We supply robots to builders of car-body welding lines, who fit them into their own cells.
They ask for a floor-standing six-axis arm that handles heavy welding guns.

1. Volume is 800 a year. This is a middle-priced product: cost counts, but not at the price of stopped lines.
2. It carries 150 kg on the tool flange and reaches 2,410 mm from the first axis to the wrist centre.
3. Travel, axes 1 to 6: ±185°; -40° to 93° from the upright lower arm; -210° to 58° from the forearm square to the lower arm; ±350°; ±120°; ±350°. Forward and down are positive.
4. Speed, axes 1 to 6: 100, 100, 100, 155, 165 and 250°/s.
5. It returns to a taught point within ±0.2 mm.
6. It weighs no more than 1,120 kg without its cabinet, and a fork truck can move it.
7. It stands on floor plates already in use. These have eight M24 anchors in four pairs, one pair on each side of a square. The anchors of a pair are 220 mm apart, and each pair's line lies 422 mm from the first axis. A 20 mm locating pin stands midway along each side, 434 mm from the axis.
8. The tool face follows ISO 9409-1-160-6-M10.
9. A separate controller cabinet supplies 400 V three-phase and 24 V, and reads positions over a serial link. Compressed air and tool signals must be available on the forearm.
10. If control is lost at full speed with the rated load, the first three axes must come to rest at the end of their travel with the main structure unharmed (ISO 10218-1). Whatever is spent must be renewable on site.
11. Cables must survive weld spatter and the full travel of every axis.
12. Any motor must be changeable on site without separating the arm's joints.

---

**What hangs on the shoulder**

The shoulder stands 410 mm ahead of A1. A 1,000 mm link arm follows, then a forearm 1,000 mm long whose axis lies 45 mm above the elbow. Stretched out, that is 410 + 1,000 + 1,001 = 2,411 mm to the wrist centre.

The flange is 210 mm further on, so the load hangs 2.21 m from A2: 150 x 9.81 x 2.21 = 3,250 N m. I estimate that the arm's own weight adds 4,300 N m. A2 therefore has to hold about 7,550 N m, and this sets the layout.

**An open chain, because A3 needs 268°**

A parallelogram would let the elbow motor sit at the shoulder. Its bars fall into line within 180°, though, and the brief asks for 58 + 210 = 268°. So the link arm and forearm form an open chain, with the A3 reducer and motor at the elbow.

**Wrist motors behind the elbow**

Three wrist motors weigh 3 x 13.75 = 41 kg. At the wrist they would add 41 x 9.81 x 2.0 = 800 N m to A2. Bolted behind the elbow, they and a cast iron counterweight balance part of the forearm instead.

The price is a long drive line. Two tubes (40 and 25 mm) and a 16 mm shaft run nested through the forearm. Belts drive the tubes and the middle motor drives the shaft. The outer tube turns the A4 reducer. The other two shafts end in mitre gears in the fork, and belts under the side covers take them on to A5 and A6. Bushes at mid-length steady the inner tube and the shaft against whirling.

**Over half of A2's load goes to a gas-loaded cylinder**

Without help, A2 would need twice the motor and reducer. A cylinder of 63 mm bore with a 36 mm rod pulls on a pin in the link arm's foot. Its annulus is 2,099 mm². At 13.2 MPa it pulls 27.7 kN on a lever of 170 mm, which gives 4,700 N m with the link level. With the link upright the lever is almost nil, as it should be.

A coil spring loses on length. The pull rises only from 23.1 to 27.7 kN over 192 mm, or 24 N/mm, so a spring of that rate would already have to be stretched by 960 mm. At 135 bar the barrel's thinnest wall, 3.6 mm at the O-ring grooves, sees 13.5 x 31.5 / 3.6 = 118 MPa. Its C45 yields at about 300, and the link's travel swings the stress by only 2.2 x 31.5 / 3.6 = 19.

**Torque and speed, axis by axis**

All reducers are bought cycloidal units with main bearings, and all motors are servos with brake and resolver.

- A1's drive lifts no weight. A stop from full speed brings about 3.0 kJ, so the inertia is 2 x 3,000 / 1.745² = 1,970 kg m². The peak of 9,400 N m reaches full speed in about 0.4 s.
- A2 needs 7,550 - 4,700 = 2,850 N m and has 3,700 rated.
- A3 needs 1,780 N m for the load and about 700 for the wrist, less what the counterweight gives back. It has 3,100.
- A4 and A5 need 150 x 9.81 x 0.21 = 310 N m with the load at the flange, against 880 and 830. A5 allows the gun's centre of gravity 830 / 1,472 = 0.56 m from its axis, less the hand's own weight.
- A6 has 480 N m, enough for a load 0.33 m off its axis.

The large motors run at 100 / 6 x 185 = 3,083 rpm on A1 and A2 and 2,850 on A3, of 3,200. The wrist motors reach 3,292 rpm on A6, of 3,600.

A1's main bearings are rated for a tilting moment of 20,000 N m, and briefly for 40,000. I estimate 10,500 at full reach and 18,800 at A2's peak torque.

**Iron that stands, aluminium that is carried**

The base is ductile iron. Link arm, forearm, fork and swivel are A356, because iron with the same walls would weigh 2.6 times as much and A2 would carry it. The column is A356 too: in iron it would weigh 250 kg instead of 94, and take the robot 149 kg over its limit. All are sand cast: 800 a year pays for patterns, and cores make the closed box sections. The process asks for draft (1.5° on most faces, 2.5° on the forearm), for walls mostly 12 to 19 mm thick, and for openings that hold the cores, such as two of 110 mm in the link arm's inner wall. Two pads in the column's hub feed its heavy bolt ring.

The column cover, hose bracket and hose tray are laser-cut sheet. The trough round the pedestal and the hose tray with its posts are aluminium: in steel they would weigh 7.0 + 3.5 = 10.5 kg more, where only 7 are left. The drive shafts and the pulleys are turned and hobbed. The mitre gears are case hardened and lapped in pairs.

**Stopping an axis that turns more than a full circle**

A1 travels 370°, so a fixed stop would block it too early. A dog under the column meets a loose ring on the pedestal and takes it along, up to 47° either side of its middle place, until the ring's notch meets a tooth of the base. A2 and A3 have plain blocks, which meet cast ribs on the link arm.

Every one of these stops carries a bought crash buffer that crushes at 72 kN and is then renewed. Two 12 mm pins hold each block: 72,000 / (2 x 113) = 320 MPa in shear. A1's dog has a single 16 mm pin: 72,000 / 201 = 358 MPa. Hardened pins shear at more than twice that. A5 meets rubber buffers.

**Getting the cables past three joints**

At A1 the harness rolls in an energy chain round the pedestal, inside a sheet drum. A welded trough keeps it off the trailing stop. Four motor cables, their resolver cables and the tool's signal cable then climb the link arm in a conduit. Its free loop at the elbow is 750 mm long for a span of 665 with the elbow straight. In the forearm a fixed tube keeps them off the spinning shafts. The air hose slides through two bushes in the link arm, and ends with the signal cable at a junction on the forearm.

**Order of build, and repair**

The base gets its ring, trough and drum. The column comes down with its A1 reducer, which is bolted through from above. A motor plate then closes the gear room, and the motor goes in with its pinion. The link arm goes on the A2 reducer in the same way. Forearm and wrist follow, then the shafts from the rear, the belts, the wrist motors and the counterweight. The cylinder is pinned without pressure and charged last.

For repair, the wrist motors come out once the counterweight is off. The brakes sit in the motors, so the arm must be propped before A2's or A3's is drawn, and the gun before a wrist motor is. Before A2's motor is drawn, but only once the arm is propped, the cylinder's pressure must be let off as well: without the gun, its 4,700 N m outpulls the arm's 4,300 and can swing it up. A2's oil must be drained too.

**Check against the brief**

1. Volume suits the processes; cost: not costed.
2. Reach: met, 2,411 mm. Payload: with its centre at the flange, every axis holds it within its rated torque by the sums above; endurance to be tested.
3. Travel: met. The hard stops of A1 to A3 lie 2° beyond it. A4 and A6 have no hard stop and rely on the controller.
4. Speed: met by motor speed on all six axes.
5. ±0.2 mm: to be tested. Mitre gears and spline leave about 0.6 arcmin of play at the flange, before the reducer's own.
6. Mass: not shown yet, to be weighed. The links add up to 283 + 266 + 180 + 232 + 75 + 40 = 1,076 kg. I estimate 19 kg more for the oil and 18 for cables, hoses and chain, which makes 1,113, 7 under. Castings can scatter by more than that, and the longer buffers of point 10 will add to it, so some kilograms must come out of the castings before release. The column's strength and stiffness in A356 still have to be worked out before release: it gives more than twice as much as iron would, and in a crash the pins of A2's stop blocks press on its pads with 72,000 / (2 x 12 x 25) = 120 MPa on average, and with more at the face. The foot has four fork openings, 214 mm wide; lifting is to be tested.
7. Floor plate: the pattern matches, with eight 25 mm holes and four reamed 20 mm holes. Whether all four pins enter their close holes at once is to be tested.
8. Tool face: met, with six M10 threads and a 10 mm pin hole on a 160 mm circle, a 100 mm centring bore and a 200 mm rim.
9. Supply, air and signals: met in the sockets, the air coupling and the junction on the forearm. The power socket bears 500 V and 40 A, where a large motor draws 16 A at 400 V, and 40 at its peak. The serial link is to be tested.
10. Crash stops: missed on A1, A2 and A3. The buffers take 3.1, 1.95 and 0.85 kJ against estimates of 3.0, 1.9 and 0.8. That margin is too thin: with the link level, the weight of arm and load adds 2,850 x 0.027 / 0.252 = 305 J on A2, and A3's buffer falls short in the same way. A gun that reaches far past the flange, itself 2.62 m from A1, adds more: with its centre 0.2 m further out, 150 x (2.82² - 2.62²) x 1.745² / 2 = 250 J on A1, which has 100 to spare. So does a drive that still pushes: at its peak, A1's adds 9,400 x 0.043 / 0.227 = 1,780 J. Before release, all three axes need buffers of longer stroke at the same 72 kN, worked out without the brakes for the weight, the longest gun and a drive that pushes until the cabinet cuts it. That takes room at the blocks, the dog and the cylinder's ends. The model still has the shorter buffers.
11. Cable life and spatter: to be tested.
12. Motor change: met, with the steps above.

Some further weak spots stay open. The fork's joint to the A5 reducer relies on friction: 8 x 24 kN x 0.2 x 54 mm = 2,070 N m against a peak of 1,900, so it needs class 12.9 screws and degreased faces. If the friction halves, the joint's two 8 mm dowels take (1,900 - 1,035) / 0.084 = 10.3 kN each, or 99 MPa on the fork's round hole. The second dowel stands in a slot, whose flat flank it can dent; how far is to be tested. A margin of 9% on an assumed friction is too thin, so the joint needs larger screws or a friction shim. The hose clips' two blind holes in the column leave only 0.5 mm under the drill's point; they need a boss there, or shorter threads.

design.py (build123d, millimetres) builds the pieces and their assembly, and ends with product, the parts list, where each made piece names the folder of its shop programs. Its other words: bodies: what moves as one, the first standing still; joins: how the copies of a body hold; joints: a tree, each at 0 in the pose drawn; stops: copies that meet at the end of a range; loops: pins that close a linkage; couples: gears, screws, belts and cables; followers: pushed along until they touch; springs: their two ends; cables: drawn only; order: each copy with the way it comes from, and how far; show: about six seconds of the product at work; stands: false if it is held, hung or bolted down; mounted: what a wall, door or bench holds; pushed: stays until it is moved on; yearly: how many are made in a year; spec: the ratings, loads, sizes and flows of such a product; drives: what moves each axis; tools: tool points with their payload. Part 1 of 6:

FILE: design.py
import math
from functools import cache
from itertools import accumulate
from bisect import bisect
from typing import NamedTuple

from build123d import *


# ---------------------------------------------------------------- axes and pose
SHOULDER_X, SHOULDER_Z = 410, 865
LINK_LENGTH, ARM_LENGTH, ARM_RISE, FLANGE_X = 1000, 1000, 45, 210
POSE = {"A1": -8, "A2": -40, "A3": 57, "A4": 0, "A5": 113, "A6": 0}
RANGE = {"A1": (-185, 185), "A2": (-40, 93), "A3": (-210, 58), "A4": (-350, 350), "A5": (-120, 120), "A6": (-350, 350)}

X, Y, Z = Vector(1, 0, 0), Vector(0, 1, 0), Vector(0, 0, 1)
SHOULDER = Vector(SHOULDER_X, 0, SHOULDER_Z)
BASE = Rot(0, 0, -POSE["A1"])
LINK = Pos(SHOULDER) * Rot(0, POSE["A2"], 0)  # z runs up the link arm
ARM = LINK * Pos(0, 0, LINK_LENGTH) * Rot(0, POSE["A3"], 0)  # x runs along the forearm
WRIST = ARM * Pos(ARM_LENGTH, 0, ARM_RISE)
HAND = WRIST * Rot(0, POSE["A5"], 0)

DRAFT, BEND_R = 1.5, 4  # of the castings; inside the bends of sheet
LEAD_IN = 0.5  # chamfer of turned edges and of seats
BEARING_TIGHT, BEARING_FIRM, PRESS = 0.01, 0.02, 0.045  # interference of a bearing's ring (k5, M6), of one that no clip holds (m5), and of what is pressed into a bored hole
O_RING_GROOVE, SQUEEZED = 4.2, 0.8  # width for a cord of 3; what is left of a seal's thickness
PITCH = {3: 0.5, 4: 0.7, 5: 0.8, 6: 1, 8: 1.25, 10: 1.5, 12: 1.75, 16: 2, 24: 3}  # by thread size: pitch, clearance hole, head, key, counterbore
CLEARANCE = {3: 3.4, 4: 4.5, 5: 5.5, 6: 6.6, 8: 9, 10: 11, 12: 13.5, 16: 17.5}
HEAD = {3: 5.5, 4: 7, 5: 8.5, 6: 10, 8: 13, 10: 16, 12: 18, 16: 24}
KEY_FLATS = {3: 2.5, 4: 3, 5: 4, 6: 5, 8: 6, 10: 8, 12: 10, 16: 14}
SINK = {5: 10, 6: 11, 8: 15, 10: 18, 12: 20, 16: 26}


# ---------------------------------------------------------------- drawing aids
def facing(origin, way, x=None):
    """A plane whose z points that way."""
    return Plane(Vector(origin), x_dir=x or (Y if abs(Vector(way).X) > 0.99 else X - Vector(way) * Vector(way).X), z_dir=way)


def side(y):
    """The plane at y in which x and z are drawn; its normal is -y."""
    return Plane.XZ.offset(-y)


def at_z(z):
    return Plane.XY.offset(z)


def put(origin, way, x=None):
    return facing(origin, way, x).location


def spot(frame, *point):
    return (frame * Pos(*point)).position


def aim(frame, way):
    return spot(frame, way) - frame.position


def polar(radius, angle):
    return radius * math.cos(math.radians(angle)), radius * math.sin(math.radians(angle))


def circle_of(plane, radius, angles):
    """Points on a bolt circle: at these angles, or so many, evenly spaced and astride the x axis."""
    if isinstance(angles, int):
        angles = [(k + 0.5) * 360 / angles for k in range(angles)]
    return [plane.from_local_coords(polar(radius, a)) for a in angles]


def corners(points):
    """The lines and arcs (start, middle or None, end) round points (u, v) or (u, v, radius)."""
    turns, path = [], []
    for before, point, after in zip(points[-1:] + points, points, points[1:] + points[:1]):
        here, radius = Vector(*point[:2]), point[2] if len(point) > 2 else 0
        u, v = (Vector(*before[:2]) - here).normalized(), (Vector(*after[:2]) - here).normalized()
        half = math.radians(u.get_angle(v)) / 2
        leg = radius / math.tan(half) if radius else 0
        turns.append((here + u * leg, here + (u + v).normalized() * (radius / math.sin(half) - radius) if radius else None, here + v * leg))
    for turn, following in zip(turns, turns[1:] + turns[:1]):
        if turn[1] is not None:
            path.append(turn)
        if (following[0] - turn[2]).length > 1e-6:
            path.append((turn[2], None, following[0]))
    return path


def anticlockwise(points):
    area = sum(a[0] * b[1] - b[0] * a[1] for a, b in zip(points, points[1:] + points[:1]))
    return points if area > 0 else points[::-1]


def edges_round(points):
    return [Edge.make_line(a, c) if b is None else Edge.make_three_point_arc(a, b, c) for a, b, c in corners(anticlockwise(points))]


def outline(points, plane=Plane.XY):
    return plane * Face(Wire(edges_round(points)))


def oblong(u0, v0, u1, v1, radius=0):
    return [(u0, v0, radius), (u1, v0, radius), (u1, v1, radius), (u0, v1, radius)]


def hexagon(flats):
    return [polar(flats / math.sqrt(3), 60 * k + 30) for k in range(6)]


def turned_by(points, angle):
    return [(*tuple(Vector(p[:2]).rotate(Axis.Z, angle))[:2], *p[2:]) for p in points]


def mirrored(points):
    """A whole outline from its half on one side of the x axis."""
    return points + [(x, -y, *r) for x, y, *r in points[::-1]]


def involute(angle):
    return math.tan(angle) - angle


def disc(d, plane=Plane.XY):
    return Face(Wire.make_circle(d / 2, plane))


def sector(radii, angles, plane=Plane.XY):
    """A part of a ring, between two angles."""
    inner, outer = ([Vector(polar(r, a)) for a in (angles[0], sum(angles) / 2, angles[1])] for r in radii)
    return plane * Face(Wire([Edge.make_three_point_arc(*outer), Edge.make_line(outer[2], inner[2]), Edge.make_three_point_arc(*inner[::-1]), Edge.make_line(inner[0], outer[0])]))


def spigot(d):
    """The size of what is centred in a bored seat: H7 over h6."""
    return d - 0.03


def band(d0, d1, z0, z1):
    """The profile of a ring."""
    return oblong(d0 / 2, z0, d1 / 2, z1)


def steps(*rows):
    """One side of a turned profile, from rows (diameter, from, to)."""
    return [(d / 2, z) for d, *ends in rows for z in ends]


def grooved(d, start, end, ring, z):
    """Rows for a spigot with the groove of an O-ring at z; the ring is squeezed by a fifth."""
    return (d, start, z - O_RING_GROOVE / 2), (ring[0] + 0.2, z - O_RING_GROOVE / 2, z + O_RING_GROOVE / 2), (d, z + O_RING_GROOVE / 2, end)


def eased(profile, size=LEAD_IN):
    """A turned profile with a lead-in chamfer on each square outside edge."""
    profile, result = anticlockwise(profile), []
    for before, point, after in zip(profile[-1:] + profile, profile, profile[1:] + profile[:1]):
        here = Vector(*point[:2])
        u, v = Vector(*before[:2]) - here, Vector(*after[:2]) - here
        if point[0] > 0 and abs(u.dot(v)) < 1e-6 and v.cross(u).Z > 0 and min(u.length, v.length) > 2.6 * size:
            result += [tuple(here + way.normalized() * size)[:2] for way in (u, v)]
        else:
            result.append(point)
    return result


def spin(profile, plane=Plane.XY, mode=Mode.ADD, arc=360):
    """Revolves a profile (radius, z) about the plane's z."""
    revolve(outline(profile, Plane(plane.origin, plane.x_dir, -plane.y_dir)), Axis(plane.origin, plane.z_dir), arc, mode=mode)


def turned(*profiles):
    with BuildPart() as part:
        for profile in profiles:
            spin(profile)
    return part.part


def drawn(points, plane, height, edge=0, draft=DRAFT):
    """A prism with draft, from the parting plane along its normal, with its far edge rounded."""
    with BuildPart() as part:
        extrude(outline(points, plane), height, taper=draft)
        if edge:
            fillet(part.faces().sort_by(Axis(plane.origin, plane.z_dir))[-1 if height > 0 else 0].edges(), edge)
    return part.part


def bent(path, thickness, radius):
    """The section of a sheet that is bent along a path (u, v), with its thickness to the path's left."""
    points = [Vector(p) for p in path]
    ways = [(b - a).normalized() for a, b in zip(points, points[1:])]
    near, far = [], []
    for p, u, v in zip(points, ways[:1] + ways, ways + ways[-1:]):
        turn = u.cross(v).Z
        across = Z.cross((u + v).normalized())
        q = p + across * (thickness / across.dot(Z.cross(u)))
        near.append((p.X, p.Y, 0 if abs(turn) < 1e-6 else radius + thickness * (turn > 0)))
        far.append((q.X, q.Y, 0 if abs(turn) < 1e-6 else radius + thickness * (turn < 0)))
    return near + far[::-1]


class Holes(NamedTuple):
    """Like holes from these points along one way: drilled, flat (counterbored), reamed, tapped, countersunk as a notch, or a mouth that ends in the drill's point."""

    points: list
    way: Vector
    d: float
    depth: float
    kind: str = "drill"
    pitch: float = 0

    @property
    def core(self):
        return round(self.d - self.pitch + 0.001, 1) if self.kind == "tap" else self.d

    @property
    def drilled(self):
        return self.depth + 2.5 * self.pitch

    def moved(self, frame):
        return self._replace(points=[spot(frame, p) for p in self.points], way=aim(frame, self.way))

    def only(self, k):
        return self._replace(points=[self.points[k]])

    def places(self):
        return [put(p, -self.way) for p in self.points]

    def threads(self):
        return [{"male": False, "d": self.d, "pitch": self.pitch, "from": list(p), "to": list(p + self.way * self.depth)} for p in self.points]


def tapped(points, way, d, depth, pitch=0):
    return Holes([Vector(p) for p in points], way, d, depth, "tap", pitch or PITCH[d])


def bored(points, way, d, depth, kind="drill"):
    return Holes([Vector(p) for p in points], way, d, depth, kind)


NOTCH_PILOT, DRILL_POINT = 2.5, 118


def notch(point, way):
    """The cone that a gauge pin drops into at an axis's mastering position"""
    return Holes([Vector(point)], way, 8, 5, "notch")


def mouths(holes, d, depth):
    """The head of a fixture's screw lies in these, under the face that is milled"""
    return bored(holes.points, holes.way, d, depth, "mouth")


class Bolts(NamedTuple):
    """Like screws: where their heads bear, the way they point, their size, and how much they clamp."""

    points: list
    way: Vector
    d: int
    length: int
    grip: float

    def moved(self, frame):
        return self._replace(points=[spot(frame, p) for p in self.points], way=aim(frame, self.way))

    def at(self, depth):
        return [Vector(p) + self.way * depth for p in self.points]

    def places(self, frame=Location()):
        return [frame * put(p, -self.way) for p in self.points]

    def clear(self, start=0, end=None):
        return bored(self.at(start), self.way, CLEARANCE[self.d], (end or self.grip) - start)

    def sunk(self, depth, d=0):
        return bored(self.at(-depth), self.way, d or SINK[self.d], depth, "flat")

    def tapped(self, depth=0):
        return tapped(self.at(self.grip), self.way, self.d, depth or self.length - self.grip + 2 * PITCH[self.d])


def drill(*groups):
    """Cuts holes in the part being built; a thread is plain, with its tap drill running on under it."""
    for holes in groups:
        r, core = holes.d / 2, holes.core / 2
        profile = [(0, 0), (r, 0), (r, holes.depth)] + ([(core, holes.depth), (core, holes.drilled)] if holes.pitch else []) + [(0, holes.drilled)]
        if holes.kind == "mouth":
            profile[-1] = (0, holes.depth + r / math.tan(math.radians(DRILL_POINT / 2)))
        if holes.kind == "notch":
            profile = [(0, -0.5), (r + 0.5, -0.5), (NOTCH_PILOT / 2, r - NOTCH_PILOT / 2), (NOTCH_PILOT / 2, holes.depth), (0, holes.depth)]
        cutter = Solid.revolve(outline(profile, Plane.XZ), 360, Axis.Z)
        add([cutter.moved(put(p, holes.way)) for p in holes.points], mode=Mode.SUBTRACT, clean=False)


class Seat(NamedTuple):
    """A round machined seat: its floor, its diameter, and how far it reaches up from the floor."""

    plane: Plane
    d: float
    height: float
    lead: float = 0


def machine(*seats):
    for seat in seats:
        r, h, c = seat.d / 2, seat.height, seat.lead
        spin([(0, 0), (r, 0), *([(r, h - c), (r + c, h)] if c else [(r, h)]), (0, h)], seat.plane, Mode.SUBTRACT)


def keyway(bore, key, z0, z1, mode=Mode.SUBTRACT):
    """A hub's keyway toward +x; key is its width and its depth in the hub."""
    extrude(outline(oblong(0, -key[0] / 2, bore / 2 + key[1], key[0] / 2), Plane.XY.offset(z0)), z1 - z0, mode=mode)


def key_outline(width, z0, z1):
    return oblong(-width / 2, z0, width / 2, z1, width / 2)


SLOT_RUN = 2  # between the centres of a dowel slot's ends


class Slot(NamedTuple):
    """A dowel's hole, drawn out along one way, so that only its flanks locate."""

    hole: Holes
    along: Vector


def cut_slots(*slots):
    for hole, along in slots:
        reach = (hole.d + SLOT_RUN) / 2
        extrude(outline(key_outline(hole.d, -reach, reach), facing(hole.points[0], hole.way, along.cross(hole.way))), hole.depth, mode=Mode.SUBTRACT)


def section(x, y0, y1, z0, z1, n, mid, slope):
    """The outline across X at x: y0 to y1 wide at height mid, z0 to z1 high. n: 2 an ellipse, 6 nearly square, above and below mid. Both halves lean in by slope."""
    y, half, edges = (y0 + y1) / 2, (y1 - y0) / 2, []
    for high, power in zip((z1 - mid, z0 - mid), n):
        lean = min(slope * abs(high), 0.6 * half)
        turns = [k * math.pi / 400 for k in range(401)]
        rise = [abs(math.sin(t)) ** (2 / power) if 0 < k < 400 else 0 for k, t in enumerate(turns)]
        fine = [(x, y + (half - lean * r) * math.copysign(abs(math.cos(t)) ** (2 / power), math.cos(t)), mid + high * r) for t, r in zip(turns, rise)]
        run = [0, *accumulate(math.dist(a, b) for a, b in zip(fine, fine[1:]))]
        spots = [(bisect(run, s := run[-1] * k / 12) - 1, s) for k in range(1, 12)]
        inner = [Vector(fine[i]) + (Vector(fine[i + 1]) - Vector(fine[i])) * ((s - run[i]) / (run[i + 1] - run[i])) for i, s in spots]
        ways = [Vector(0, -lean, way * high).normalized() * (run[-1] / 12) for way in (1, -1)]
        edges.append(Edge.make_spline([Vector(fine[0]), *inner, Vector(fine[-1])], ways, parameters=list(range(13)), scale=False))
    return Wire(edges)


def even(rows, count):
    """Rows at even steps, on curves that pass through the given ones and never overshoot them."""
    gaps = [math.hypot(b[0] - a[0], max(abs(v - u) for u, v in zip(a[1:5], b[1:5]))) for a, b in zip(rows, rows[1:])]
    rates = [[(v - u) / h for u, v in zip(a, b)] for a, b, h in zip(rows, rows[1:], gaps)]
    slopes = [rates[0], *([2 * p * q / (p + q) if p * q > 0 else 0 for p, q in zip(a, b)] for a, b in zip(rates, rates[1:])), rates[-1]]
    result = []
    for i in range(count):
        s, k = i * sum(gaps) / (count - 1), 0
        while k < len(gaps) - 1 and s > gaps[k]:
            s, k = s - gaps[k], k + 1
        t, h = s / gaps[k], gaps[k]
        result.append([(1 + 2 * t) * (1 - t) ** 2 * a + t * (1 - t) ** 2 * h * p + t * t * (3 - 2 * t) * b + t * t * (t - 1) * h * q
                       for a, b, p, q in zip(rows[k], rows[k + 1], slopes[k], slopes[k + 1])])
    return result


def flowing(rows, at, count=16, draft=DRAFT):
    """A smooth solid along the plane's x through rows (x, y0, y1, z0, z1, n above, n below, mid)."""
    return Solid.make_loft([at * section(*r[:5], r[5:7], r[7], math.tan(math.radians(draft))) for r in even(rows, count)])


# ---------------------------------------------------------------- standard parts
@cache
def make_screw(d, length):
    """ISO 4762."""
    with BuildPart() as screw:
        r = HEAD[d] / 2
        spin([(0, -length), (d / 2 - 0.5, -length), (d / 2, 0.5 - length), (d / 2, 0), (r, 0), (r, 0.9 * d), (r - 0.1 * d, d), (0, d)])
        extrude(outline(hexagon(KEY_FLATS[d]), Plane.XY.offset(d)), -0.55 * d, mode=Mode.SUBTRACT)
    return screw.part


@cache
def make_button_screw(d, length):
    """ISO 7380."""
    with BuildPart() as screw:
        r, h = 0.875 * d, 0.55 * d
        spin([(0, -length), (d / 2 - 0.5, -length), (d / 2, 0.5 - length), (d / 2, 0), (r, 0), (r, 0.15 * h), (0.75 * r, 0.7 * h), (0.42 * r, h), (0, h)])
        extrude(outline(hexagon(0.62 * d), Plane.XY.offset(h)), -0.35 * d, mode=Mode.SUBTRACT)
    return screw.part


def make_set_screw(d, length):
    """ISO 4026."""
    with BuildPart() as screw:
        spin([(0, -length), (0.4 * d, -length), (d / 2, 0.1 * d - length), (d / 2, 0), (0, 0)])
        extrude(outline(hexagon(d / 2)), -d / 2, mode=Mode.SUBTRACT)
    return screw.part


def make_nut(d, flats, height):
    with BuildPart() as nut:
        extrude(outline(hexagon(flats)), height)
        extrude(disc(d), height, mode=Mode.SUBTRACT)
    return nut.part


def make_hex_fitting(thread, reach, flats, collar, cap, height):
    """A plug, valve or gauge cartridge: thread toward -z, a hexagon and a round cap above."""
    with BuildPart() as fitting:
        spin([(0, -reach), (thread / 2, -reach), (thread / 2, 0), (cap / 2, 0), (cap / 2, height, 2), (0, height)])
        extrude(outline(hexagon(flats)), collar)
    return fitting.part


def make_screw_plug(d, length, collar=0):
    """With a hexagon socket: DIN 908 if it has a collar, or DIN 906, which lies flush."""
    with BuildPart() as plug:
        spin([(0, -length), *steps((d, -length, 0), *([(d + 5, 0, collar)] if collar else [])), (0, collar)])
        extrude(outline(hexagon(d / 2), at_z(collar)), -6, mode=Mode.SUBTRACT)
    return plug.part


GAUGE_CARTRIDGE = (12, 12, 17, 6, 14, 20)  # thread, its length, flats, their height, the cap and its height
SHORT_REACH, GAUGE_REACH, LONG_REACH = 17, 48, 69  # of the gauge pins at rest, 2 to 4 clear of the link that turns past them


def make_gauge_cartridge(reach):
    """The mastering probe screws on in place of the cap, and presses the sprung pin on to the other link."""
    with BuildPart() as cartridge:
        add(make_hex_fitting(*GAUGE_CARTRIDGE))
        spin([(0, -reach), (2, 2 - reach), (2, 4 - reach), (4, 4 - reach), (4, 0), (0, 0)])
    return cartridge.part


def make_pin(d, length):
    """A parallel pin."""
    return turned(eased([(0, 0), *steps((d, 0, length)), (0, length)], 0.1 * d))


DOWEL, DOWEL_THREAD = (8, 24), tapped([(0, 0, 0)], Z, 5, 8)  # ISO 8735
PIN_TIGHT = 0.03  # the hole that keeps a pin is reamed this much under size; the piece that lifts off has H7, a slot or a little play


def make_pull_dowel():
    """Its thread, at z = 0, takes a puller."""
    with BuildPart() as dowel:
        add(make_pin(*DOWEL))
        drill(DOWEL_THREAD)
    return dowel.part


def make_lip_seal(shaft, bore, width):
    """Drawn as moulded; its lip is toward -z."""
    heel, lip = shaft / 2 + 0.3, shaft / 2 - 0.08 * (bore - shaft)
    return turned([(heel, width), (bore / 2, width), (bore / 2, 0), (heel, 0), (lip, 0.2 * width), (lip, 0.5 * width)])


def make_ring(d0, d1, width):
    return turned(band(d0, d1, 0, width))


def ball_row(bearing):
    """The diameter of the inner ring, and the place and radius of the balls."""
    d, outside, width = bearing
    return d + 0.32 * (outside - d), (d + outside) / 4, 0.14 * (outside - d)


@cache
def make_inner_ring(bearing):
    land, pitch, ball = ball_row(bearing)
    with BuildPart() as ring:
        spin(eased(band(bearing[0], land, 0, bearing[2]), 0.3))
        with Locations(Z * bearing[2] / 2):
            Torus(pitch, ball + 0.03, mode=Mode.SUBTRACT)
    return ring.part


@cache
def make_outer_ring(bearing):
    """The outer ring with the balls and their seals."""
    land, pitch, ball = ball_row(bearing)
    with BuildPart() as ring:
        spin(eased(band(land + 0.2, bearing[1], 0, bearing[2]), 0.3))
        with Locations(Z * bearing[2] / 2):
            Torus(pitch, ball)
    return ring.part


def make_needle_bearing(bearing):
    d, outside, width = bearing
    return make_ring(d + 0.04, outside, width)


def make_o_ring(bore, cord):
    with BuildPart() as ring:
        Torus((bore + cord) / 2, cord / 2)
    return ring.part


def make_end_cap(d, height):
    """A rubber-coated cup that shuts a bore, 0.2 larger as moulded; its closed face is on z = 0."""
    r = d / 2 + 0.1
    return turned([(0, -2), (r - 3, -2), (r - 3, -height), (r, -height), (r, 0, 1.5), (0, 0)])


def make_grommet(hole, bore, length):
    """Split, so that it closes round cables that have their plugs on; its flange lies on z = 0."""
    return turned(eased(steps((hole + 1, -length, 0), (hole + 10, 0, 4), (bore, 4, -length)), 1))


CIRCLIP = {16: (15.2, 1, 2.2, 3.7, 3.4, 3.3, 1.7), 20: (19, 1.2, 2.6, 4, 4, 3.6, 2), 40: (37.5, 1.75, 4.4, 6, 5, 5.6, 2.5)}  # DIN 471


@cache
def make_circlip(d):
    groove, thickness, back, lug, lug_width, gap, hole = CIRCLIP[d]
    inner, across = groove / 2, (gap + lug_width) / 2
    with BuildPart() as clip:
        with BuildSketch() as flat:
            with Locations((0, 0.2 * back)):
                Circle(inner + 0.8 * back)
            with Locations((-across, -0.6 * inner), (across, -0.6 * inner)):
                Rectangle(lug_width, inner + lug, align=(Align.CENTER, Align.MAX))
            Circle(inner + lug, mode=Mode.INTERSECT)
            Circle(inner, mode=Mode.SUBTRACT)
            Rectangle(gap, inner + 2 * lug, align=(Align.CENTER, Align.MAX), mode=Mode.SUBTRACT)
            fillet(flat.vertices(), 0.15 * back)
            with Locations(*[(x, -math.sqrt((inner + lug - hole) ** 2 - across**2)) for x in (-across, across)]):
                Circle(hole / 2, mode=Mode.SUBTRACT)
        extrude(amount=thickness)
    return clip.part


SHAFT_KEY, KEY_SEAT, KEY_LENGTH = (5, 2.3), 3, 16  # DIN 6885 A 5 x 5: width and depth in the hub; depth in the shaft


def make_key():
    with BuildPart() as key:
        with BuildSketch():
            SlotOverall(KEY_LENGTH, SHAFT_KEY[0])
        extrude(amount=SHAFT_KEY[0])
        chamfer([edge for face in key.faces().filter_by(Plane.XY) for edge in face.edges()], 0.3)
    return key.part


# ---------------------------------------------------------------- servo motors with IEC 60072 flanges: face on z = 0, shaft toward -z, plugs on +y
class Motor(NamedTuple):
    side: int
    length: int
    flange: int
    pilot: int
    circle: int
    screw: int
    screw_length: int
    shaft: int
    reach: int
    key: tuple
    plug_way: Vector


MAIN_MOTOR = Motor(192, 264, 15, 180, 215, 12, 35, 32, 58, (10, 3.3), X)
WRIST_MOTOR = Motor(152, 214, 12, 130, 165, 10, 25, 24, 50, (8, 3.3), Y)
MOTOR_SPIGOT, MOTOR_CAP = 3.5, 9
MOTOR_SEAMS = (0.25, 0.5, 0.76, 0.88)  # along the housing
MOTOR_PLUGS = {"power": (0.2, 28), "resolver": (0.45, 22)}  # place along the housing, diameter
PLUG_RISE, PLUG_REACH = 18, 40


def motor_bolts(m):
    return Bolts(circle_of(Plane.XY.offset(m.flange), m.circle / 2, 4), -Z, m.screw, m.screw_length, m.flange)


def shaft_thread(m):
    return tapped([(0, 0, -m.reach)], Z, 8, 22)


def plug_mouth(m, which):
    return Vector(0, m.side / 2 + PLUG_RISE, MOTOR_PLUGS[which][0] * m.length) + m.plug_way * PLUG_REACH


def motor_bays(m):
    """Where stator, rear bearing, brake and resolver lie along the housing"""
    return [(round(a * m.length), round(b * m.length)) for a, b in ((0.13, 0.6), (0.63, 0.7), (0.72, 0.85), (0.88, 0.96))]


@cache
def make_motor_housing(m):
    half, corner = m.side / 2 - 1, (m.circle - HEAD[m.screw]) / 2 - 1.5
    flat = corner * math.sqrt(2) - half
    octagon = [(s * u, s * v) for s in (1, -1) for u, v in ((half, -flat), (half, flat), (flat, half), (-flat, half))]
    stator, bearing, brake, resolver = motor_bays(m)
    journal, room = m.shaft + 6, m.side - 26
    with BuildPart() as housing:
        extrude(outline(oblong(-m.side / 2, -m.side / 2, m.side / 2, m.side / 2, 14)), m.flange)
        extrude(outline(octagon), m.length)
        chamfer(housing.faces().sort_by(Axis.Z)[-1].edges(), 3)
        for seam in MOTOR_SEAMS:
            plane = Plane.XY.offset(round(seam * m.length))
            extrude(outline(octagon, plane) - outline([(0.98 * u, 0.98 * v) for u, v in octagon], plane), 2, mode=Mode.SUBTRACT)
        spin([(0, m.length), (0.28 * m.side, m.length), (0.25 * m.side, m.length + MOTOR_CAP, 3), (0, m.length + MOTOR_CAP)])
        extrude(disc(spigot(m.pilot)), -MOTOR_SPIGOT)
        for which, (_, d) in MOTOR_PLUGS.items():
            mouth = plug_mouth(m, which)
            extrude(outline(oblong(-d / 2 - 1, mouth.Z - d / 2 - 1, d / 2 + 1, mouth.Z + d / 2 + 1, 3), side(half)), -PLUG_RISE - d / 2 - 2)
            extrude(disc(d, facing(mouth, -m.plug_way)), PLUG_REACH)
        spin([(0, -MOTOR_SPIGOT), *steps((journal + 0.4, -MOTOR_SPIGOT, 4), (journal + 32, 4, 20), (room, 20, bearing[0]), (journal + 32, *bearing),
                                         (room - 16, bearing[1], resolver[0]), (60, resolver[0], resolver[1] + 2)), (0, resolver[1] + 2)], mode=Mode.SUBTRACT)
        drill(motor_bolts(m).clear(), bored([(s * (flat - 4), -half, MOTOR_SEAMS[2] * m.length) for s in (1, -1)], Y, 9, 3, "flat"))
    return housing.part


@cache
def make_motor_rotor(m):
    """Shaft, key and magnets."""
    stator, bearing, brake, resolver = motor_bays(m)
    journal = m.shaft + 6
    with BuildPart() as rotor:
        spin([(0, -m.reach), (m.shaft / 2 - 1, -m.reach), *steps((m.shaft, 1 - m.reach, -MOTOR_SPIGOT), (journal, -MOTOR_SPIGOT, stator[0] + 10), (m.side / 2, stator[0] + 10, stator[1] - 10),
                                                                  (journal, stator[1] - 10, brake[1]), (16, brake[1], resolver[1])), (0, resolver[1])])
        extrude(outline(key_outline(m.key[0] - 0.04, 4 - m.reach, -10), Plane.YZ), m.shaft / 2 + 3)
        drill(shaft_thread(m))
    return rotor.part


def make_motor_stator(m):
    (z0, z1), bore, outside = motor_bays(m)[0], m.side / 4 + 1, m.side / 2 - 13
    return turned([(bore + 4, z0 - 6, 4), (outside - 4, z0 - 6, 4), (outside - 4, z0 + 10), (outside, z0 + 10), (outside, z1 - 10), (outside - 4, z1 - 10),
                   (outside - 4, z1 + 4, 4), (bore + 4, z1 + 4, 4), (bore + 4, z1 - 10), (bore, z1 - 10), (bore, z0 + 10), (bore + 4, z0 + 10)])


def make_motor_bearings(m):
    return turned(*[band(m.shaft + 6.04, m.shaft + 38, *ends) for ends in ((4, 20), motor_bays(m)[1])])


def make_motor_brake(m):
    return turned(band(m.shaft + 6.4, m.side - 42, *motor_bays(m)[2]))


def make_motor_resolver(m):
    return turned(band(16.6, 60, *motor_bays(m)[3]))


# ---------------------------------------------------------------- cycloidal reducers: output face on z = 0, the unit along +z; teeth undrawn
class Reducer(NamedTuple):
    output: int  # the carrier's diameter
    pin_ring: int
    race: int  # section of the main bearings
    front: int  # thickness of the carrier's front flange, of a disc and of the rear flange
    disc: int
    rear: int
    centre: float  # the carrier's bore
    outside: list  # the case, as rows (diameter, from, to)
    case_bolts: Bolts
    posts: list  # (point, diameter) of what joins the carrier's halves
    holes: list  # in the carrier
    cranks: int = 0  # their radius, where there is a planet stage
    lid: int = 0  # bore of the case's back wall, where it has one
    o_ring: tuple = ()  # in the output face, where the unit runs in the robot's oil
    case_holes: tuple = ()  # besides those of its screws
    pad: tuple = ()  # on the case's rim: height over the axis, half width, from and to

    @property
    def back(self):
        return self.front + 2 * self.disc + 2

    @property
    def length(self):
        return self.back + self.rear


THIRDS = (90, 210, 330)
MAIN_SEAT, MAIN_ROOM, MAIN_SPIGOT = 45, 180, 430  # from the output face to the case's seat and to the motor plate
MAIN_CARRIER_BOLTS = Bolts(circle_of(at_z(118), 106, [a + b for a in THIRDS for b in (-15, 0, 15)]) + circle_of(at_z(118), 78, THIRDS), -Z, 16, 150, 118)
CASE_O_RING, CASE_O_RING_Z, CARRIER_O_RING = (425, 3), MAIN_SEAT + 5, (270, 3)
CASE_PINS = bored(circle_of(at_z(23), 230, (0, 135, 240)), Z, 16, 22, "ream")
# The main bearings, 300 x 380 x 28, are rated for a tilting moment of 20000 N m; A1's carry 10500 at full reach, and 18800 at A2's peak torque
MAIN_BODY = 404
MAIN_REDUCER = Reducer(310, 340, 40, 52, 18, 28, 56, [(MAIN_BODY, 10, 23), (490, 23, MAIN_SEAT), *grooved(spigot(MAIN_SPIGOT), MAIN_SEAT, 55, CASE_O_RING, CASE_O_RING_Z), (MAIN_BODY, 55, 120)],
                       Bolts(circle_of(at_z(23), 230, 24), Z, 12, 45, 22), [(p, 26) for p in MAIN_CARRIER_BOLTS.points], [MAIN_CARRIER_BOLTS.clear()],
                       cranks=71, o_ring=CARRIER_O_RING, case_holes=(CASE_PINS,))

SLEEVE_SEAL = (30, 40, 5)  # in the back wall of the A3 and A5 reducers, round their inputs
ELBOW_SEAT, ELBOW_BODY, ELBOW_GRIP, ELBOW_BACK = 40, 276, 38, 130
ELBOW_SMALL_BOLTS = Bolts(circle_of(at_z(-ELBOW_GRIP), 112, [a + 13 * (k - 2.5) for a in THIRDS for k in range(6)]), Z, 10, 55, ELBOW_GRIP)
ELBOW_LARGE_BOLTS = Bolts(circle_of(at_z(-ELBOW_GRIP), 87, [a + b for a in THIRDS for b in (-10, 10)]), Z, 16, 60, ELBOW_GRIP)
ELBOW_REDUCER = Reducer(256, 240, 16, 38, 20, 24, 40, [(280, 8, 20), (324, 20, ELBOW_SEAT), (spigot(ELBOW_BODY), ELBOW_SEAT, 54), (268, 54, ELBOW_BACK)],
                        Bolts(circle_of(at_z(20), 150, 16), Z, 10, 40, 20), [(p, 36) for p in ELBOW_LARGE_BOLTS.points],
                        [ELBOW_SMALL_BOLTS.tapped(19), ELBOW_LARGE_BOLTS.tapped()], cranks=55, lid=31,
                        case_holes=(bored([Z * ELBOW_BACK], -Z, *SLEEVE_SEAL[1:], "flat"),))

ROLL_SEAT, ROLL_BODY, ROLL_PILOT = 30, 180, 108
ROLL_CARRIER_BOLTS = Bolts(circle_of(at_z(62), 62, 12), -Z, 8, 80, 62)
ROLL_REDUCER = Reducer(160, 152, 12, 26, 11, 12, 56.2, [(184, 3, 16), (224, 16, ROLL_SEAT), (spigot(ROLL_BODY), ROLL_SEAT, 42), (176, 42, 72)],
                       Bolts(circle_of(at_z(16), 103, [a + 12 * (k - 2.5) for a in (90, 270) for k in range(6)]), Z, 8, 30, 14),
                       [(p, 13) for p in ROLL_CARRIER_BOLTS.points], [ROLL_CARRIER_BOLTS.clear(), bored([(0, 0, 0)], Z, ROLL_PILOT + 0.03, 14, "flat")])

BEND_SEAT, WRIST_BODY, WRIST_OUTPUT, CHEEK_WALL = 22, 146, 132, 13
WRIST_POSTS = [(p, 14) for p in circle_of(Plane.XY, 44, 6)]
CARRIER_WASHER = (8.4, 18, 1.6)
BEND_CARRIER_BOLTS = Bolts(circle_of(at_z(-CHEEK_WALL - CARRIER_WASHER[2]), 54, 8), Z, 8, 25, CHEEK_WALL + CARRIER_WASHER[2])
BEND_DOWELS = bored(circle_of(Plane.XY, 42, (90, 270)), Z, DOWEL[0], 13, "ream")
# The A5 reducer is a wall of the swivel's oil bath: an O-ring seals its spigot, a lip seal runs on its input sleeve, and a cap shuts the sleeve's bore and keyway
BEND_O_RING, BEND_O_RING_Z, BEND_BACK, SLEEVE_CAP = (141, 3), 28, 60, (22, 7)
BEND_REDUCER = Reducer(WRIST_OUTPUT, 124, 10, 24, 9, 8, 30.2,
                       [(146, 3, 10), (176, 10, BEND_SEAT), *grooved(spigot(WRIST_BODY), BEND_SEAT, 32, BEND_O_RING, BEND_O_RING_Z), (142, 32, BEND_BACK)],
                       Bolts(circle_of(at_z(10), 81, 16), Z, 6, 25, 12), WRIST_POSTS, [BEND_CARRIER_BOLTS.tapped(13), BEND_DOWELS], lid=31,
                       case_holes=(bored([Z * BEND_BACK], -Z, *SLEEVE_SEAL[1:], "flat"),))

TWIST_SEAT = 52
TWIST_CARRIER_BOLTS = Bolts(circle_of(at_z(-11), 38, 8), Z, 8, 25, 11)
TWIST_DOWELS = bored(circle_of(Plane.XY, 57, (90, 240)), Z, DOWEL[0], 13, "ream")  # unevenly spaced, so that the tool flange goes on one way only
TWIST_PAD, GAUGE_ARM_T = (103, 12, 20, 50), 16
GAUGE_ARM_BOLTS = Bolts([(TWIST_PAD[0] + GAUGE_ARM_T, 0, z) for z in (28, 43)], -X, 6, 25, GAUGE_ARM_T)
TWIST_REDUCER = Reducer(WRIST_OUTPUT, 124, 10, 24, 9, 8, 30.2, [(150, 7, 20), (194, 20, TWIST_SEAT), (spigot(WRIST_BODY), TWIST_SEAT, 58)],
                        Bolts(circle_of(at_z(29), 86, 12), Z, 8, 40, 23), WRIST_POSTS, [TWIST_CARRIER_BOLTS.tapped(16), TWIST_DOWELS],
                        case_holes=(GAUGE_ARM_BOLTS.tapped(),), pad=TWIST_PAD)
RATIO = {"A1": 185, "A2": 185, "A3": 171, "A4": 119, "A5": 119, "A6": 79}
PINION_D, CAM_RISE = 27, 4


def seal_band(r):
    start = r.outside[0][1]
    return r.output, r.output + 0.7 * r.race, start, start + min(0.4 * r.race, 12)


def make_reducer_case(r):
    _, seal, start, seal_end = seal_band(r)
    race, end = r.pin_ring + r.race, r.outside[-1][2]
    inside = [(seal, start, seal_end), (race, seal_end, r.front), (r.pin_ring, r.front, r.back)]
    inside += [(race, r.back, end - 6), (r.lid, end - 6, end)] if r.lid else [(race, r.back, end)]
    with BuildPart() as case:
        spin(eased(steps(*r.outside) + steps(*inside)[::-1], 1))
        if r.pad:
            height, half, z0, z1 = r.pad
            extrude(outline(oblong(height - 12, -half, height, half), at_z(z0)), z1 - z0)
        drill(r.case_bolts.clear(), r.case_bolts.sunk(9), *r.case_holes)
    return case.part


def make_reducer_carrier(r):
    seat, shoulder = r.pin_ring - r.race, r.front - 0.7 * r.race
    with BuildPart() as carrier:
        spin([(r.centre / 2, 0), *steps((spigot(r.output), 0, shoulder), (seat, shoulder, r.front)), (r.centre / 2, r.front)])
        extrude([disc(d, facing((p.X, p.Y, r.front), Z)) for p, d in r.posts], r.back - r.front)
        spin(band(r.centre, seat, r.back, r.length))
        drill(*r.holes)
        if r.o_ring:
            spin(band(sum(r.o_ring) - O_RING_GROOVE, sum(r.o_ring) + O_RING_GROOVE, 0, SQUEEZED * r.o_ring[1]), mode=Mode.SUBTRACT)
        if r.cranks:
            drill(bored(crank_places(r, r.front - 12), Z, 36, r.length, "flat"))
    return carrier.part


def crank_places(r, z):
    return circle_of(at_z(z), r.cranks, [a + 60 for a in THIRDS])


def make_reducer_discs(r):
    with BuildPart() as discs:
        for z in (r.front + 0.5, r.front + r.disc + 1.5):
            spin(band(r.centre + 2 * CAM_RISE, r.pin_ring - 0.4, z, z + r.disc))
        drill(*[bored([(p.X, p.Y, 0)], Z, d + 3, r.length, "flat") for p, d in r.posts])
        if r.cranks:
            drill(bored(crank_places(r, 0), Z, 36, r.length, "flat"))
    return discs.part


def make_reducer_cranks(r):
    """Three cranks, each with its planet."""
    planet = 2 * r.cranks - PINION_D - 0.4
    with BuildPart() as cranks:
        for p in crank_places(r, 0):
            spin([(0, r.front - 12), *steps((36, r.front - 12, r.length + 3), (planet, r.length + 3, r.length + 16)), (0, r.length + 16)], facing(p, Z))
    return cranks.part


def make_reducer_bearings(r):
    """The two angular contact main bearings."""
    width = 0.7 * r.race
    return turned(*[band(r.pin_ring - r.race + 0.04, r.pin_ring + r.race, z, z + width) for z in (r.front - width + 0.05, r.back)])


def make_reducer_seal(r):
    """A lip seal, drawn as moulded."""
    shaft, bore, z0, z1 = seal_band(r)
    heel, lip = shaft / 2 + 0.3, shaft / 2 - 0.08 * (bore - shaft)
    return turned([(heel, z0), (bore / 2, z0), (bore / 2, z1), (heel, z1), (lip, z1 - 0.2 * (z1 - z0)), (lip, z1 - 0.5 * (z1 - z0))])


def pinion_bolt(r, motor_face, length):
    """Draws the pinion shaft against the end of the motor's shaft."""
    return Bolts([(0, 0, r.length + 1)], Z, 8, length, motor_face - MAIN_MOTOR.reach - r.length - 1)


def make_input_gear(r, motor_face):
    """The pinion shaft, keyed on a main motor's shaft; it comes out with the motor. Where the case has a back wall, a cone leads it into the seal there."""
    m = MAIN_MOTOR
    floor, mouth, cone = motor_face - m.reach, motor_face - 8, 3 if r.lid else 0
    with BuildPart() as gear:
        spin([(0, r.length + 1), *steps((PINION_D, r.length + 1, r.length + 18), (SLEEVE_SEAL[0], r.length + 18 + cone, floor - 3), (48, floor - 3, mouth)), (0, mouth)])
        machine(Seat(at_z(floor), m.shaft + 0.02, mouth - floor, 1))
        keyway(m.shaft, m.key, floor, mouth)
        drill(pinion_bolt(r, motor_face, 0).clear())
    return gear.part


def make_input_sleeve(r, z0, z1, shaft=None, cap=None):
    """The sleeve of a wrist reducer, with its eccentrics; its bore is splined for a shaft or keyed, and may have a seat for a cap."""
    bore = shaft.minor - 0.5 if shaft else TAIL_D
    with BuildPart() as sleeve:
        spin(band(bore, r.centre - 0.2, z0, z1))
        spin(band(r.centre - 10, r.centre + 2 * CAM_RISE - 0.2, r.front + 0.1, r.back - 0.1))
        if shaft:
            extrude(spline(shaft.socket, at_z(z0)), z1 - z0, dir=Z, mode=Mode.SUBTRACT)
            spin([(0, z1 - 4), (bore / 2, z1 - 4), (bore / 2 + 4, z1), (0, z1)], mode=Mode.SUBTRACT)
        else:
            keyway(TAIL_D, SHAFT_KEY, z0, z1)
        if cap:
            machine(Seat(at_z(z1 - cap[1]), *cap, LEAD_IN))
    return sleeve.part


# The motor plate closes the gear room of A1 and of A2
PLATE_D, PLATE_SPIGOT, PLATE_T, PLATE_DEPTH = 298, 244, 18, 14
PLATE_O_RING, PLATE_O_RING_Z, MOTOR_O_RING = (239, 3), -6, (MAIN_MOTOR.pilot, 2)
MOTOR_RECESS = (MAIN_MOTOR.pilot + 5.4, PLATE_T, PLATE_T - SQUEEZED * MOTOR_O_RING[1])
MOTOR_PLATE = eased(steps(*grooved(spigot(PLATE_SPIGOT), -PLATE_DEPTH, 0, PLATE_O_RING, PLATE_O_RING_Z), (PLATE_D, 0, PLATE_T))
                    + steps(MOTOR_RECESS, (MAIN_MOTOR.pilot, MOTOR_RECESS[2], PLATE_T - 5), (60, PLATE_T - 5, -PLATE_DEPTH)))
PLATE_BOLTS = Bolts(circle_of(at_z(PLATE_T), 136, 8), -Z, 10, 35, PLATE_T)
OIL_PLUG, DRAIN_PLUG, FINE = (16, 12, 3), (16, 10), 1.5  # thread, its length and the collar; the pitch of all plugs
PLATE_FILLERS = tapped([(0, y, PLATE_T) for y in (-108, 108)], -Z, OIL_PLUG[0], PLATE_T + PLATE_DEPTH, FINE)  # one to fill, one to vent and to show the level
MOTOR_PLATE_HOLES = [PLATE_BOLTS.clear(), motor_bolts(MAIN_MOTOR).moved(Pos(0, 0, PLATE_T)).tapped(), PLATE_FILLERS]
ON_PLATE, ON_MOTOR = Pos(0, 0, MAIN_ROOM), Pos(0, 0, MAIN_ROOM + PLATE_T)


def make_motor_plate():
    with BuildPart() as plate:
        spin(MOTOR_PLATE)
        drill(*MOTOR_PLATE_HOLES)
    return plate.part


# ---------------------------------------------------------------- base
STOCK = 3  # on the castings' machined faces
FOOT_R, FOOT_BORE, FOOT_Z = 438, 335, (3, 19)
STOOL_R, DECK_Z, PEDESTAL_Z = 388, 112, 355
PAD = [(370, -152), (432, -152, 25), (461, -122, 25), (461, 122, 25), (432, 152, 25), (370, 152)]
PAD_T, BOSS_T, BOSS_D, FLOOR_HOLE, LOCATOR_R = 32, 45, 70, (422, 110), 434
LUGS = [[(330, 158), (404, 158, 12), (372, 218, 12), (310, 185)], [(158, 330), (158, 405, 14), (266, 342, 14), (220, 290)]]
LUG_T = 108
SLOT_ANGLES, SLOT_WIDTH, SLOT_Z = (41, 139, 221, 319), 214, (FOOT_Z[1] - 1, 96)  # for the forks of a truck
STOOL = [(0, FOOT_Z[0]), (FOOT_R, FOOT_Z[0]), (FOOT_R - 0.5, FOOT_Z[1], 4), (STOOL_R + 2, FOOT_Z[1] + 1, 5), (STOOL_R - 1, DECK_Z, 6), (285, DECK_Z, 25),
         (172, PEDESTAL_Z - 35, 30), (170, PEDESTAL_Z + 6 + STOCK), (150, PEDESTAL_Z + 6 + STOCK), (149, PEDESTAL_Z + STOCK), (0, PEDESTAL_Z + STOCK)]
BASE_ROOM = [(0, -10), (FOOT_BORE, -10), (FOOT_BORE, FOOT_Z[1] + 1), (372, FOOT_Z[1] + 1, 8), (371, DECK_Z - 15, 8), (275, DECK_Z - 15, 25), (157, PEDESTAL_Z - 38, 15),
             (50, PEDESTAL_Z - 38, 8), (48, PEDESTAL_Z + 10), (0, PEDESTAL_Z + 10)]
TOWER_X, TOWER_HALF, TOWER_TOP = -392, 197, 482
TOWER = [(TOWER_X, -TOWER_HALF, 5), (-318, -TOWER_HALF), (-310, -168, 5), (-366, -165, 8), (-366, 165, 8), (-310, 168, 5), (-318, TOWER_HALF), (TOWER_X, TOWER_HALF, 5)]
TOWER_WINDOW = oblong(-164, 140, 164, 452, 15)
DRUM_R, DRUM_T, DRUM_Z, DRUM_ANGLE, EAR_ANGLES = 376, 1.5, (DECK_Z + 0.5, 484), 147.5, (138, 151)
DRUM_SCREW_ANGLE, DRUM_SCREW_Z = 143, (185, 420)
DRUM_STRIPS, DRUM_STRIP_HALF = [Rot(0, 0, a) for a in (-DRUM_SCREW_ANGLE, DRUM_SCREW_ANGLE)], DRUM_ANGLE - DRUM_SCREW_ANGLE  # a strip under the screws holds each end of the drum down
DRUM_STRIP_BOLTS = Bolts([(DRUM_R + 2 * DRUM_T, 0, z) for z in DRUM_SCREW_Z], -X, 6, 16, 2 * DRUM_T)
DRUM_BOLTS = [DRUM_STRIP_BOLTS.moved(place) for place in DRUM_STRIPS]
TOWER_BOLTS = [Bolts([(-346, s * TOWER_HALF, z) for z in (122, 415)], -Y * s, 6, 10, 0) for s in (-1, 1)]  # they blank the threads for a guard over the plugs
LUG_THREAD = tapped([(176, -368, LUG_T)], -Z, 12, 20)  # for the site's earth strap
PANEL_T = 6
PANEL_BOLTS = Bolts([(TOWER_X - PANEL_T, y, z) for y in (-181, 181) for z in (135, 260, 465)], X, 6, 16, PANEL_T)
A1_UNIT = put((0, 0, PEDESTAL_Z), Z)
# A1's oil drains through the cap that shuts the pedestal, and a hose that lies between the ways of the truck's forks to a valve in the front wall
PEDESTAL_CAP, DRAIN_NIPPLE, DRAIN_VALVE = (110, 12), (16, 12, 22, 8, 12, 30), (16, 22, 22, 10, 18, 26)  # the fittings' sizes as for the gauge cartridge
CAP_Z = PEDESTAL_Z - PEDESTAL_CAP[1] - 1

CAP_PORT, DRAIN_PORT = tapped([(0, 0, 0)], Z, DRAIN_NIPPLE[0], PEDESTAL_CAP[1], FINE), tapped([(STOOL_R + 1, 0, 70)], -X, DRAIN_VALVE[0], 19, FINE)
# A1's trailing stop: a dog under the column takes a ring along by its lug, until the ring's notch meets a tooth of the pedestal
JOURNAL_D, TOOTH_R, TOOTH_HALF, TOOTH_ROOT = 330, 190, 28, 10
DRAG_Z, DRAG_T, DRAG_D, DRAG_LUG_R, DRAG_PLAY = 340, 24, 416, 248, 0.4  # it is faced on both sides, and lies on the pedestal's shoulder, 1 under the reducer's case
DRAG_LEAD, OVERRUN = 40, 2  # degrees from the dog to the lug when they meet; degrees past a range at which its stop is met
DRAG_TRAVEL = RANGE["A1"][1] + OVERRUN + DRAG_LEAD - 180
TURN_NOTCH = notch((*polar(425.5, -154), TOWER_TOP), -Z)
BASE_SEATS = [Seat(at_z(PEDESTAL_Z + 6), 350, 8), Seat(at_z(PEDESTAL_Z), MAIN_REDUCER.output, 6, 1), Seat(at_z(CAP_Z), PEDESTAL_CAP[0], PEDESTAL_Z - CAP_Z, 1)]
ON_EARTH, TERMINAL_T = Pos(-330, 60, DECK_Z) * Rot(0, 0, -90), 2  # the earth point is masked from the paint
EARTH_BOLT = Bolts([(0, 0, TERMINAL_T)], -Z, 8, 16, TERMINAL_T)
# The harness rolls round the pedestal in a rotary energy chain. Its lower run lies on the floor of a trough, whose wall keeps it off the trailing stop, and a shelf bears its upper run
TROUGH_R, TROUGH_Z, TROUGH_WALL, TROUGH_T = 265, (155, 394), 2, 3
TROUGH_FLOOR = ((TROUGH_R + TROUGH_WALL, 370), (-102, 134))  # radii and angles
TROUGH_SHELF, SHELF_LIP = ((TROUGH_R + TROUGH_WALL, 346), (125, 250)), [(0, 0), (14, 0), (44, -8)]  # a lip at each end leads the chain on
TROUGH_WINDOW = ((222, 252), (250, 350))  # angles and heights of the way to the turn dog's buffers, where the chain's bend never comes
LOOP_R, LOOP_BEND, CHAIN_D, CHAIN_FIXED, CHAIN_MOVING = 307, 120, 72, 125, 152  # radii of the chain's way and of its bend; the angles of its ends on base and column
CHAIN_END, CHAIN_END_T = (74, 70, 30), 3  # an end bracket: its width and height, the length of its tongue and of its frame
CHAIN_END_BOLTS = Bolts([(x, 20, CHAIN_END_T) for x in (-27, 27)], -Z, 6, 16, CHAIN_END_T)
ON_CHAIN_FOOT, CHAIN_FOOT_BOLTS = Rot(0, 0, CHAIN_FIXED) * Pos(LOOP_R, 0, TROUGH_Z[0] + TROUGH_T), CHAIN_END_BOLTS._replace(grip=CHAIN_END_T + TROUGH_T)
TROUGH_BOLTS = Bolts(circle_of(at_z(TROUGH_Z[0] + TROUGH_T), 358, (-92, -15, 65)), -Z, 6, 16, TROUGH_T)
TROUGH_FIXINGS, TROUGH_BOSS_D = [TROUGH_BOLTS, CHAIN_FOOT_BOLTS.moved(ON_CHAIN_FOOT)], 22
FLOOR_HOLES = bored([spot(Rot(0, 0, a), FLOOR_HOLE[0], s * FLOOR_HOLE[1], BOSS_T) for a in range(0, 360, 90) for s in (-1, 1)], -Z, 25, BOSS_T)  # M24 anchor bolts
BOSS_FACES, DATUM_Y = [Seat(facing(p, Z), BOSS_D - 10, 2) for p in FLOOR_HOLES.points], 459  # the far pad's edge is milled
LOCATORS = bored(circle_of(at_z(PAD_T), LOCATOR_R, range(0, 360, 90)), -Z, 20, PAD_T, "ream")
BASE_HOLES = [MAIN_CARRIER_BOLTS.moved(A1_UNIT).tapped(38), FLOOR_HOLES, LOCATORS, PANEL_BOLTS.tapped(), *[bolts.tapped() for bolts in DRUM_BOLTS],
              *[bolts.tapped() for bolts in TOWER_BOLTS + TROUGH_FIXINGS], LUG_THREAD, EARTH_BOLT.moved(ON_EARTH).tapped(16), DRAIN_PORT, TURN_NOTCH]


@cache
def base_body():
    with BuildPart() as base:
        spin(STOOL)
        for angle in range(0, 360, 90):
            turn = Rot(0, 0, angle)
            add(drawn(PAD, at_z(FOOT_Z[0]), PAD_T - FOOT_Z[0], 3).moved(turn))
            add(drawn(PAD, at_z(FOOT_Z[0]), -FOOT_Z[0] - STOCK).moved(turn))
            for y in (-FLOOR_HOLE[1], FLOOR_HOLE[1]):
                spin([(0, 10), (BOSS_D / 2 + 1, 10), (BOSS_D / 2, BOSS_T - 4, 5), (26, BOSS_T + 2), (0, BOSS_T + 2)], facing(spot(turn, FLOOR_HOLE[0], y, 0), Z))
        add([drawn([(sx * x, sy * y, *r) for x, y, *r in lug], at_z(10), LUG_T - 10, 8) for lug in LUGS for sx in (1, -1) for sy in (1, -1)])
        add(drawn(oblong(150, -TOOTH_HALF - 4.5, TOOTH_R + 2, TOOTH_HALF + 4.5, 4), at_z(DRAG_Z - 75), PEDESTAL_Z + 5 - DRAG_Z + 75))
        for p in [p for bolts in TROUGH_FIXINGS for p in bolts.at(bolts.grip)]:
            spin([(0, DECK_Z - 5), (TROUGH_BOSS_D / 2 + 1.5, DECK_Z - 5), (TROUGH_BOSS_D / 2, p.Z, 2), (0, p.Z)], facing((p.X, p.Y, 0), Z))
        extrude(outline(TOWER, at_z(SLOT_Z[1] + 1)), TOWER_TOP - SLOT_Z[1] - 1)
        for start in (EAR_ANGLES[0], -EAR_ANGLES[1]):
            spin(oblong(DRUM_R - 24, DECK_Z - 5, DRUM_R, TOWER_TOP - 2), Plane.XY.rotated((0, 0, start)), arc=EAR_ANGLES[1] - EAR_ANGLES[0])
        extrude(outline(TOWER_WINDOW, Plane.YZ.offset(TOWER_X)), 40, mode=Mode.SUBTRACT)
    return base.part


@cache
def base_room():
    with BuildPart() as room:
        spin(BASE_ROOM)
        for angle in SLOT_ANGLES:
            extrude(outline(oblong(-SLOT_WIDTH / 2, SLOT_Z[0], SLOT_WIDTH / 2, SLOT_Z[1], 6), Plane.YZ.offset(290)).moved(Rot(0, 0, angle)), 190)
            extrude(outline(oblong(STOOL_R + 3, -SLOT_WIDTH / 2, 480, SLOT_WIDTH / 2), at_z(60)).moved(Rot(0, 0, angle)), LUG_T - 58)
    return room.part


def make_base():
    with BuildSketch(at_z(DRAG_Z)) as round_journal:
        Circle(DRAG_D / 2)
        Circle(JOURNAL_D / 2, mode=Mode.SUBTRACT)
        Rectangle(DRAG_D, 2 * TOOTH_HALF, align=(Align.MIN, Align.CENTER), mode=Mode.SUBTRACT)
        fillet([v for v in round_journal.vertices() if 0 < v.X < JOURNAL_D / 2], TOOTH_ROOT)
    with BuildPart() as base:
        add(base_body())
        add(base_room(), mode=Mode.SUBTRACT)
        extrude(disc(1000), -10, mode=Mode.SUBTRACT)
        extrude(disc(400, side(DATUM_Y)), -10, mode=Mode.SUBTRACT)
        extrude(round_journal.sketch, DRAG_T + 10, mode=Mode.SUBTRACT)
        machine(*BASE_SEATS, *BOSS_FACES)
        drill(*BASE_HOLES)
    return base.part


CAP_PROFILE = eased([(0, 0), *steps((PEDESTAL_CAP[0] + PRESS, 0, PEDESTAL_CAP[1])), (0, PEDESTAL_CAP[1])], 1)


def make_pedestal_cap():
    with BuildPart() as cap:
        spin(CAP_PROFILE)
        drill(CAP_PORT)
    return cap.part


def make_drain_nipple():
    with BuildPart() as nipple:
        add(make_hex_fitting(*DRAIN_NIPPLE))
        extrude(disc(8), 40, both=True, mode=Mode.SUBTRACT)
    return nipple.part


def make_trough_wall():
    (start, end), heights = TROUGH_WINDOW
    with BuildPart() as wall:
        spin(oblong(TROUGH_R, TROUGH_Z[0], TROUGH_R + TROUGH_WALL, TROUGH_Z[1]))
        spin(oblong(TROUGH_R - 1, heights[0], TROUGH_R + TROUGH_WALL + 1, heights[1]), Plane.XY.rotated((0, 0, start)), Mode.SUBTRACT, end - start)
    return wall.part


TROUGH_HOLES = [bolts.clear(bolts.grip - TROUGH_T) for bolts in TROUGH_FIXINGS]
SHELF_HOLES = bored([(p.X, p.Y, TROUGH_Z[1]) for p in TROUGH_FIXINGS[1].points], -Z, 13, TROUGH_T)  # the driver's way to the screws of the chain's fixed end


def make_trough_floor():
    with BuildPart() as floor:
        extrude(sector(*TROUGH_FLOOR, at_z(TROUGH_Z[0])), TROUGH_T, dir=Z)
        drill(*TROUGH_HOLES)
    return floor.part


def make_trough_shelf():
    (inner, outer), angles = TROUGH_SHELF
    with BuildPart() as shelf:
        extrude(sector(*TROUGH_SHELF, at_z(TROUGH_Z[1])), TROUGH_T, dir=-Z)
        for angle, way in zip(angles, (-1, 1)):
            out = Vector(polar(1, angle))
            extrude(outline(bent(SHELF_LIP, TROUGH_T, BEND_R), Plane(out * inner + Z * (TROUGH_Z[1] - TROUGH_T), Z.cross(out) * way, out * way)), outer - inner, dir=out)
        drill(SHELF_HOLES)
    return shelf.part


def make_chain_end():
    """A frame that the chain's last link snaps into, on a tongue to which the cables are tied; the chain lies toward -y."""
    side_length, tongue, frame = CHAIN_END
    half = side_length / 2
    with BuildPart() as end:
        extrude(outline(oblong(-half, -tongue / 2, half, tongue / 2)), CHAIN_END_T)
        extrude(outline(oblong(-half, 0, half, side_length), side(frame - tongue / 2)), frame)
        extrude(outline(oblong(CHAIN_END_T - half, CHAIN_END_T, half - CHAIN_END_T, side_length - CHAIN_END_T, 4), side(frame - tongue / 2)), frame, mode=Mode.SUBTRACT)
        drill(CHAIN_END_BOLTS.clear())
    return end.part


CLIP_BAND = 4


def make_pipe_clip(bore, bolt):
    r = bore / 2 + CLIP_BAND
    with BuildPart() as clip:
        spin(band(bore, 2 * r, -12.5, 12.5), facing(Z * (r + 0.5), Y))
        extrude(outline(oblong(0, -10, bolt.points[0][0] + 10, 10, 3)), CLIP_BAND)
        drill(bolt.clear())
    return clip.part


def make_ring_terminal():
    with BuildPart() as terminal:
        extrude(outline(oblong(-8, -8, 14, 8, 7)), TERMINAL_T)
        spin([(0, 11), (4.5, 11), (4.5, 30), (0, 30)], facing(Z * 5, X))
        drill(EARTH_BOLT.clear())
    return terminal.part
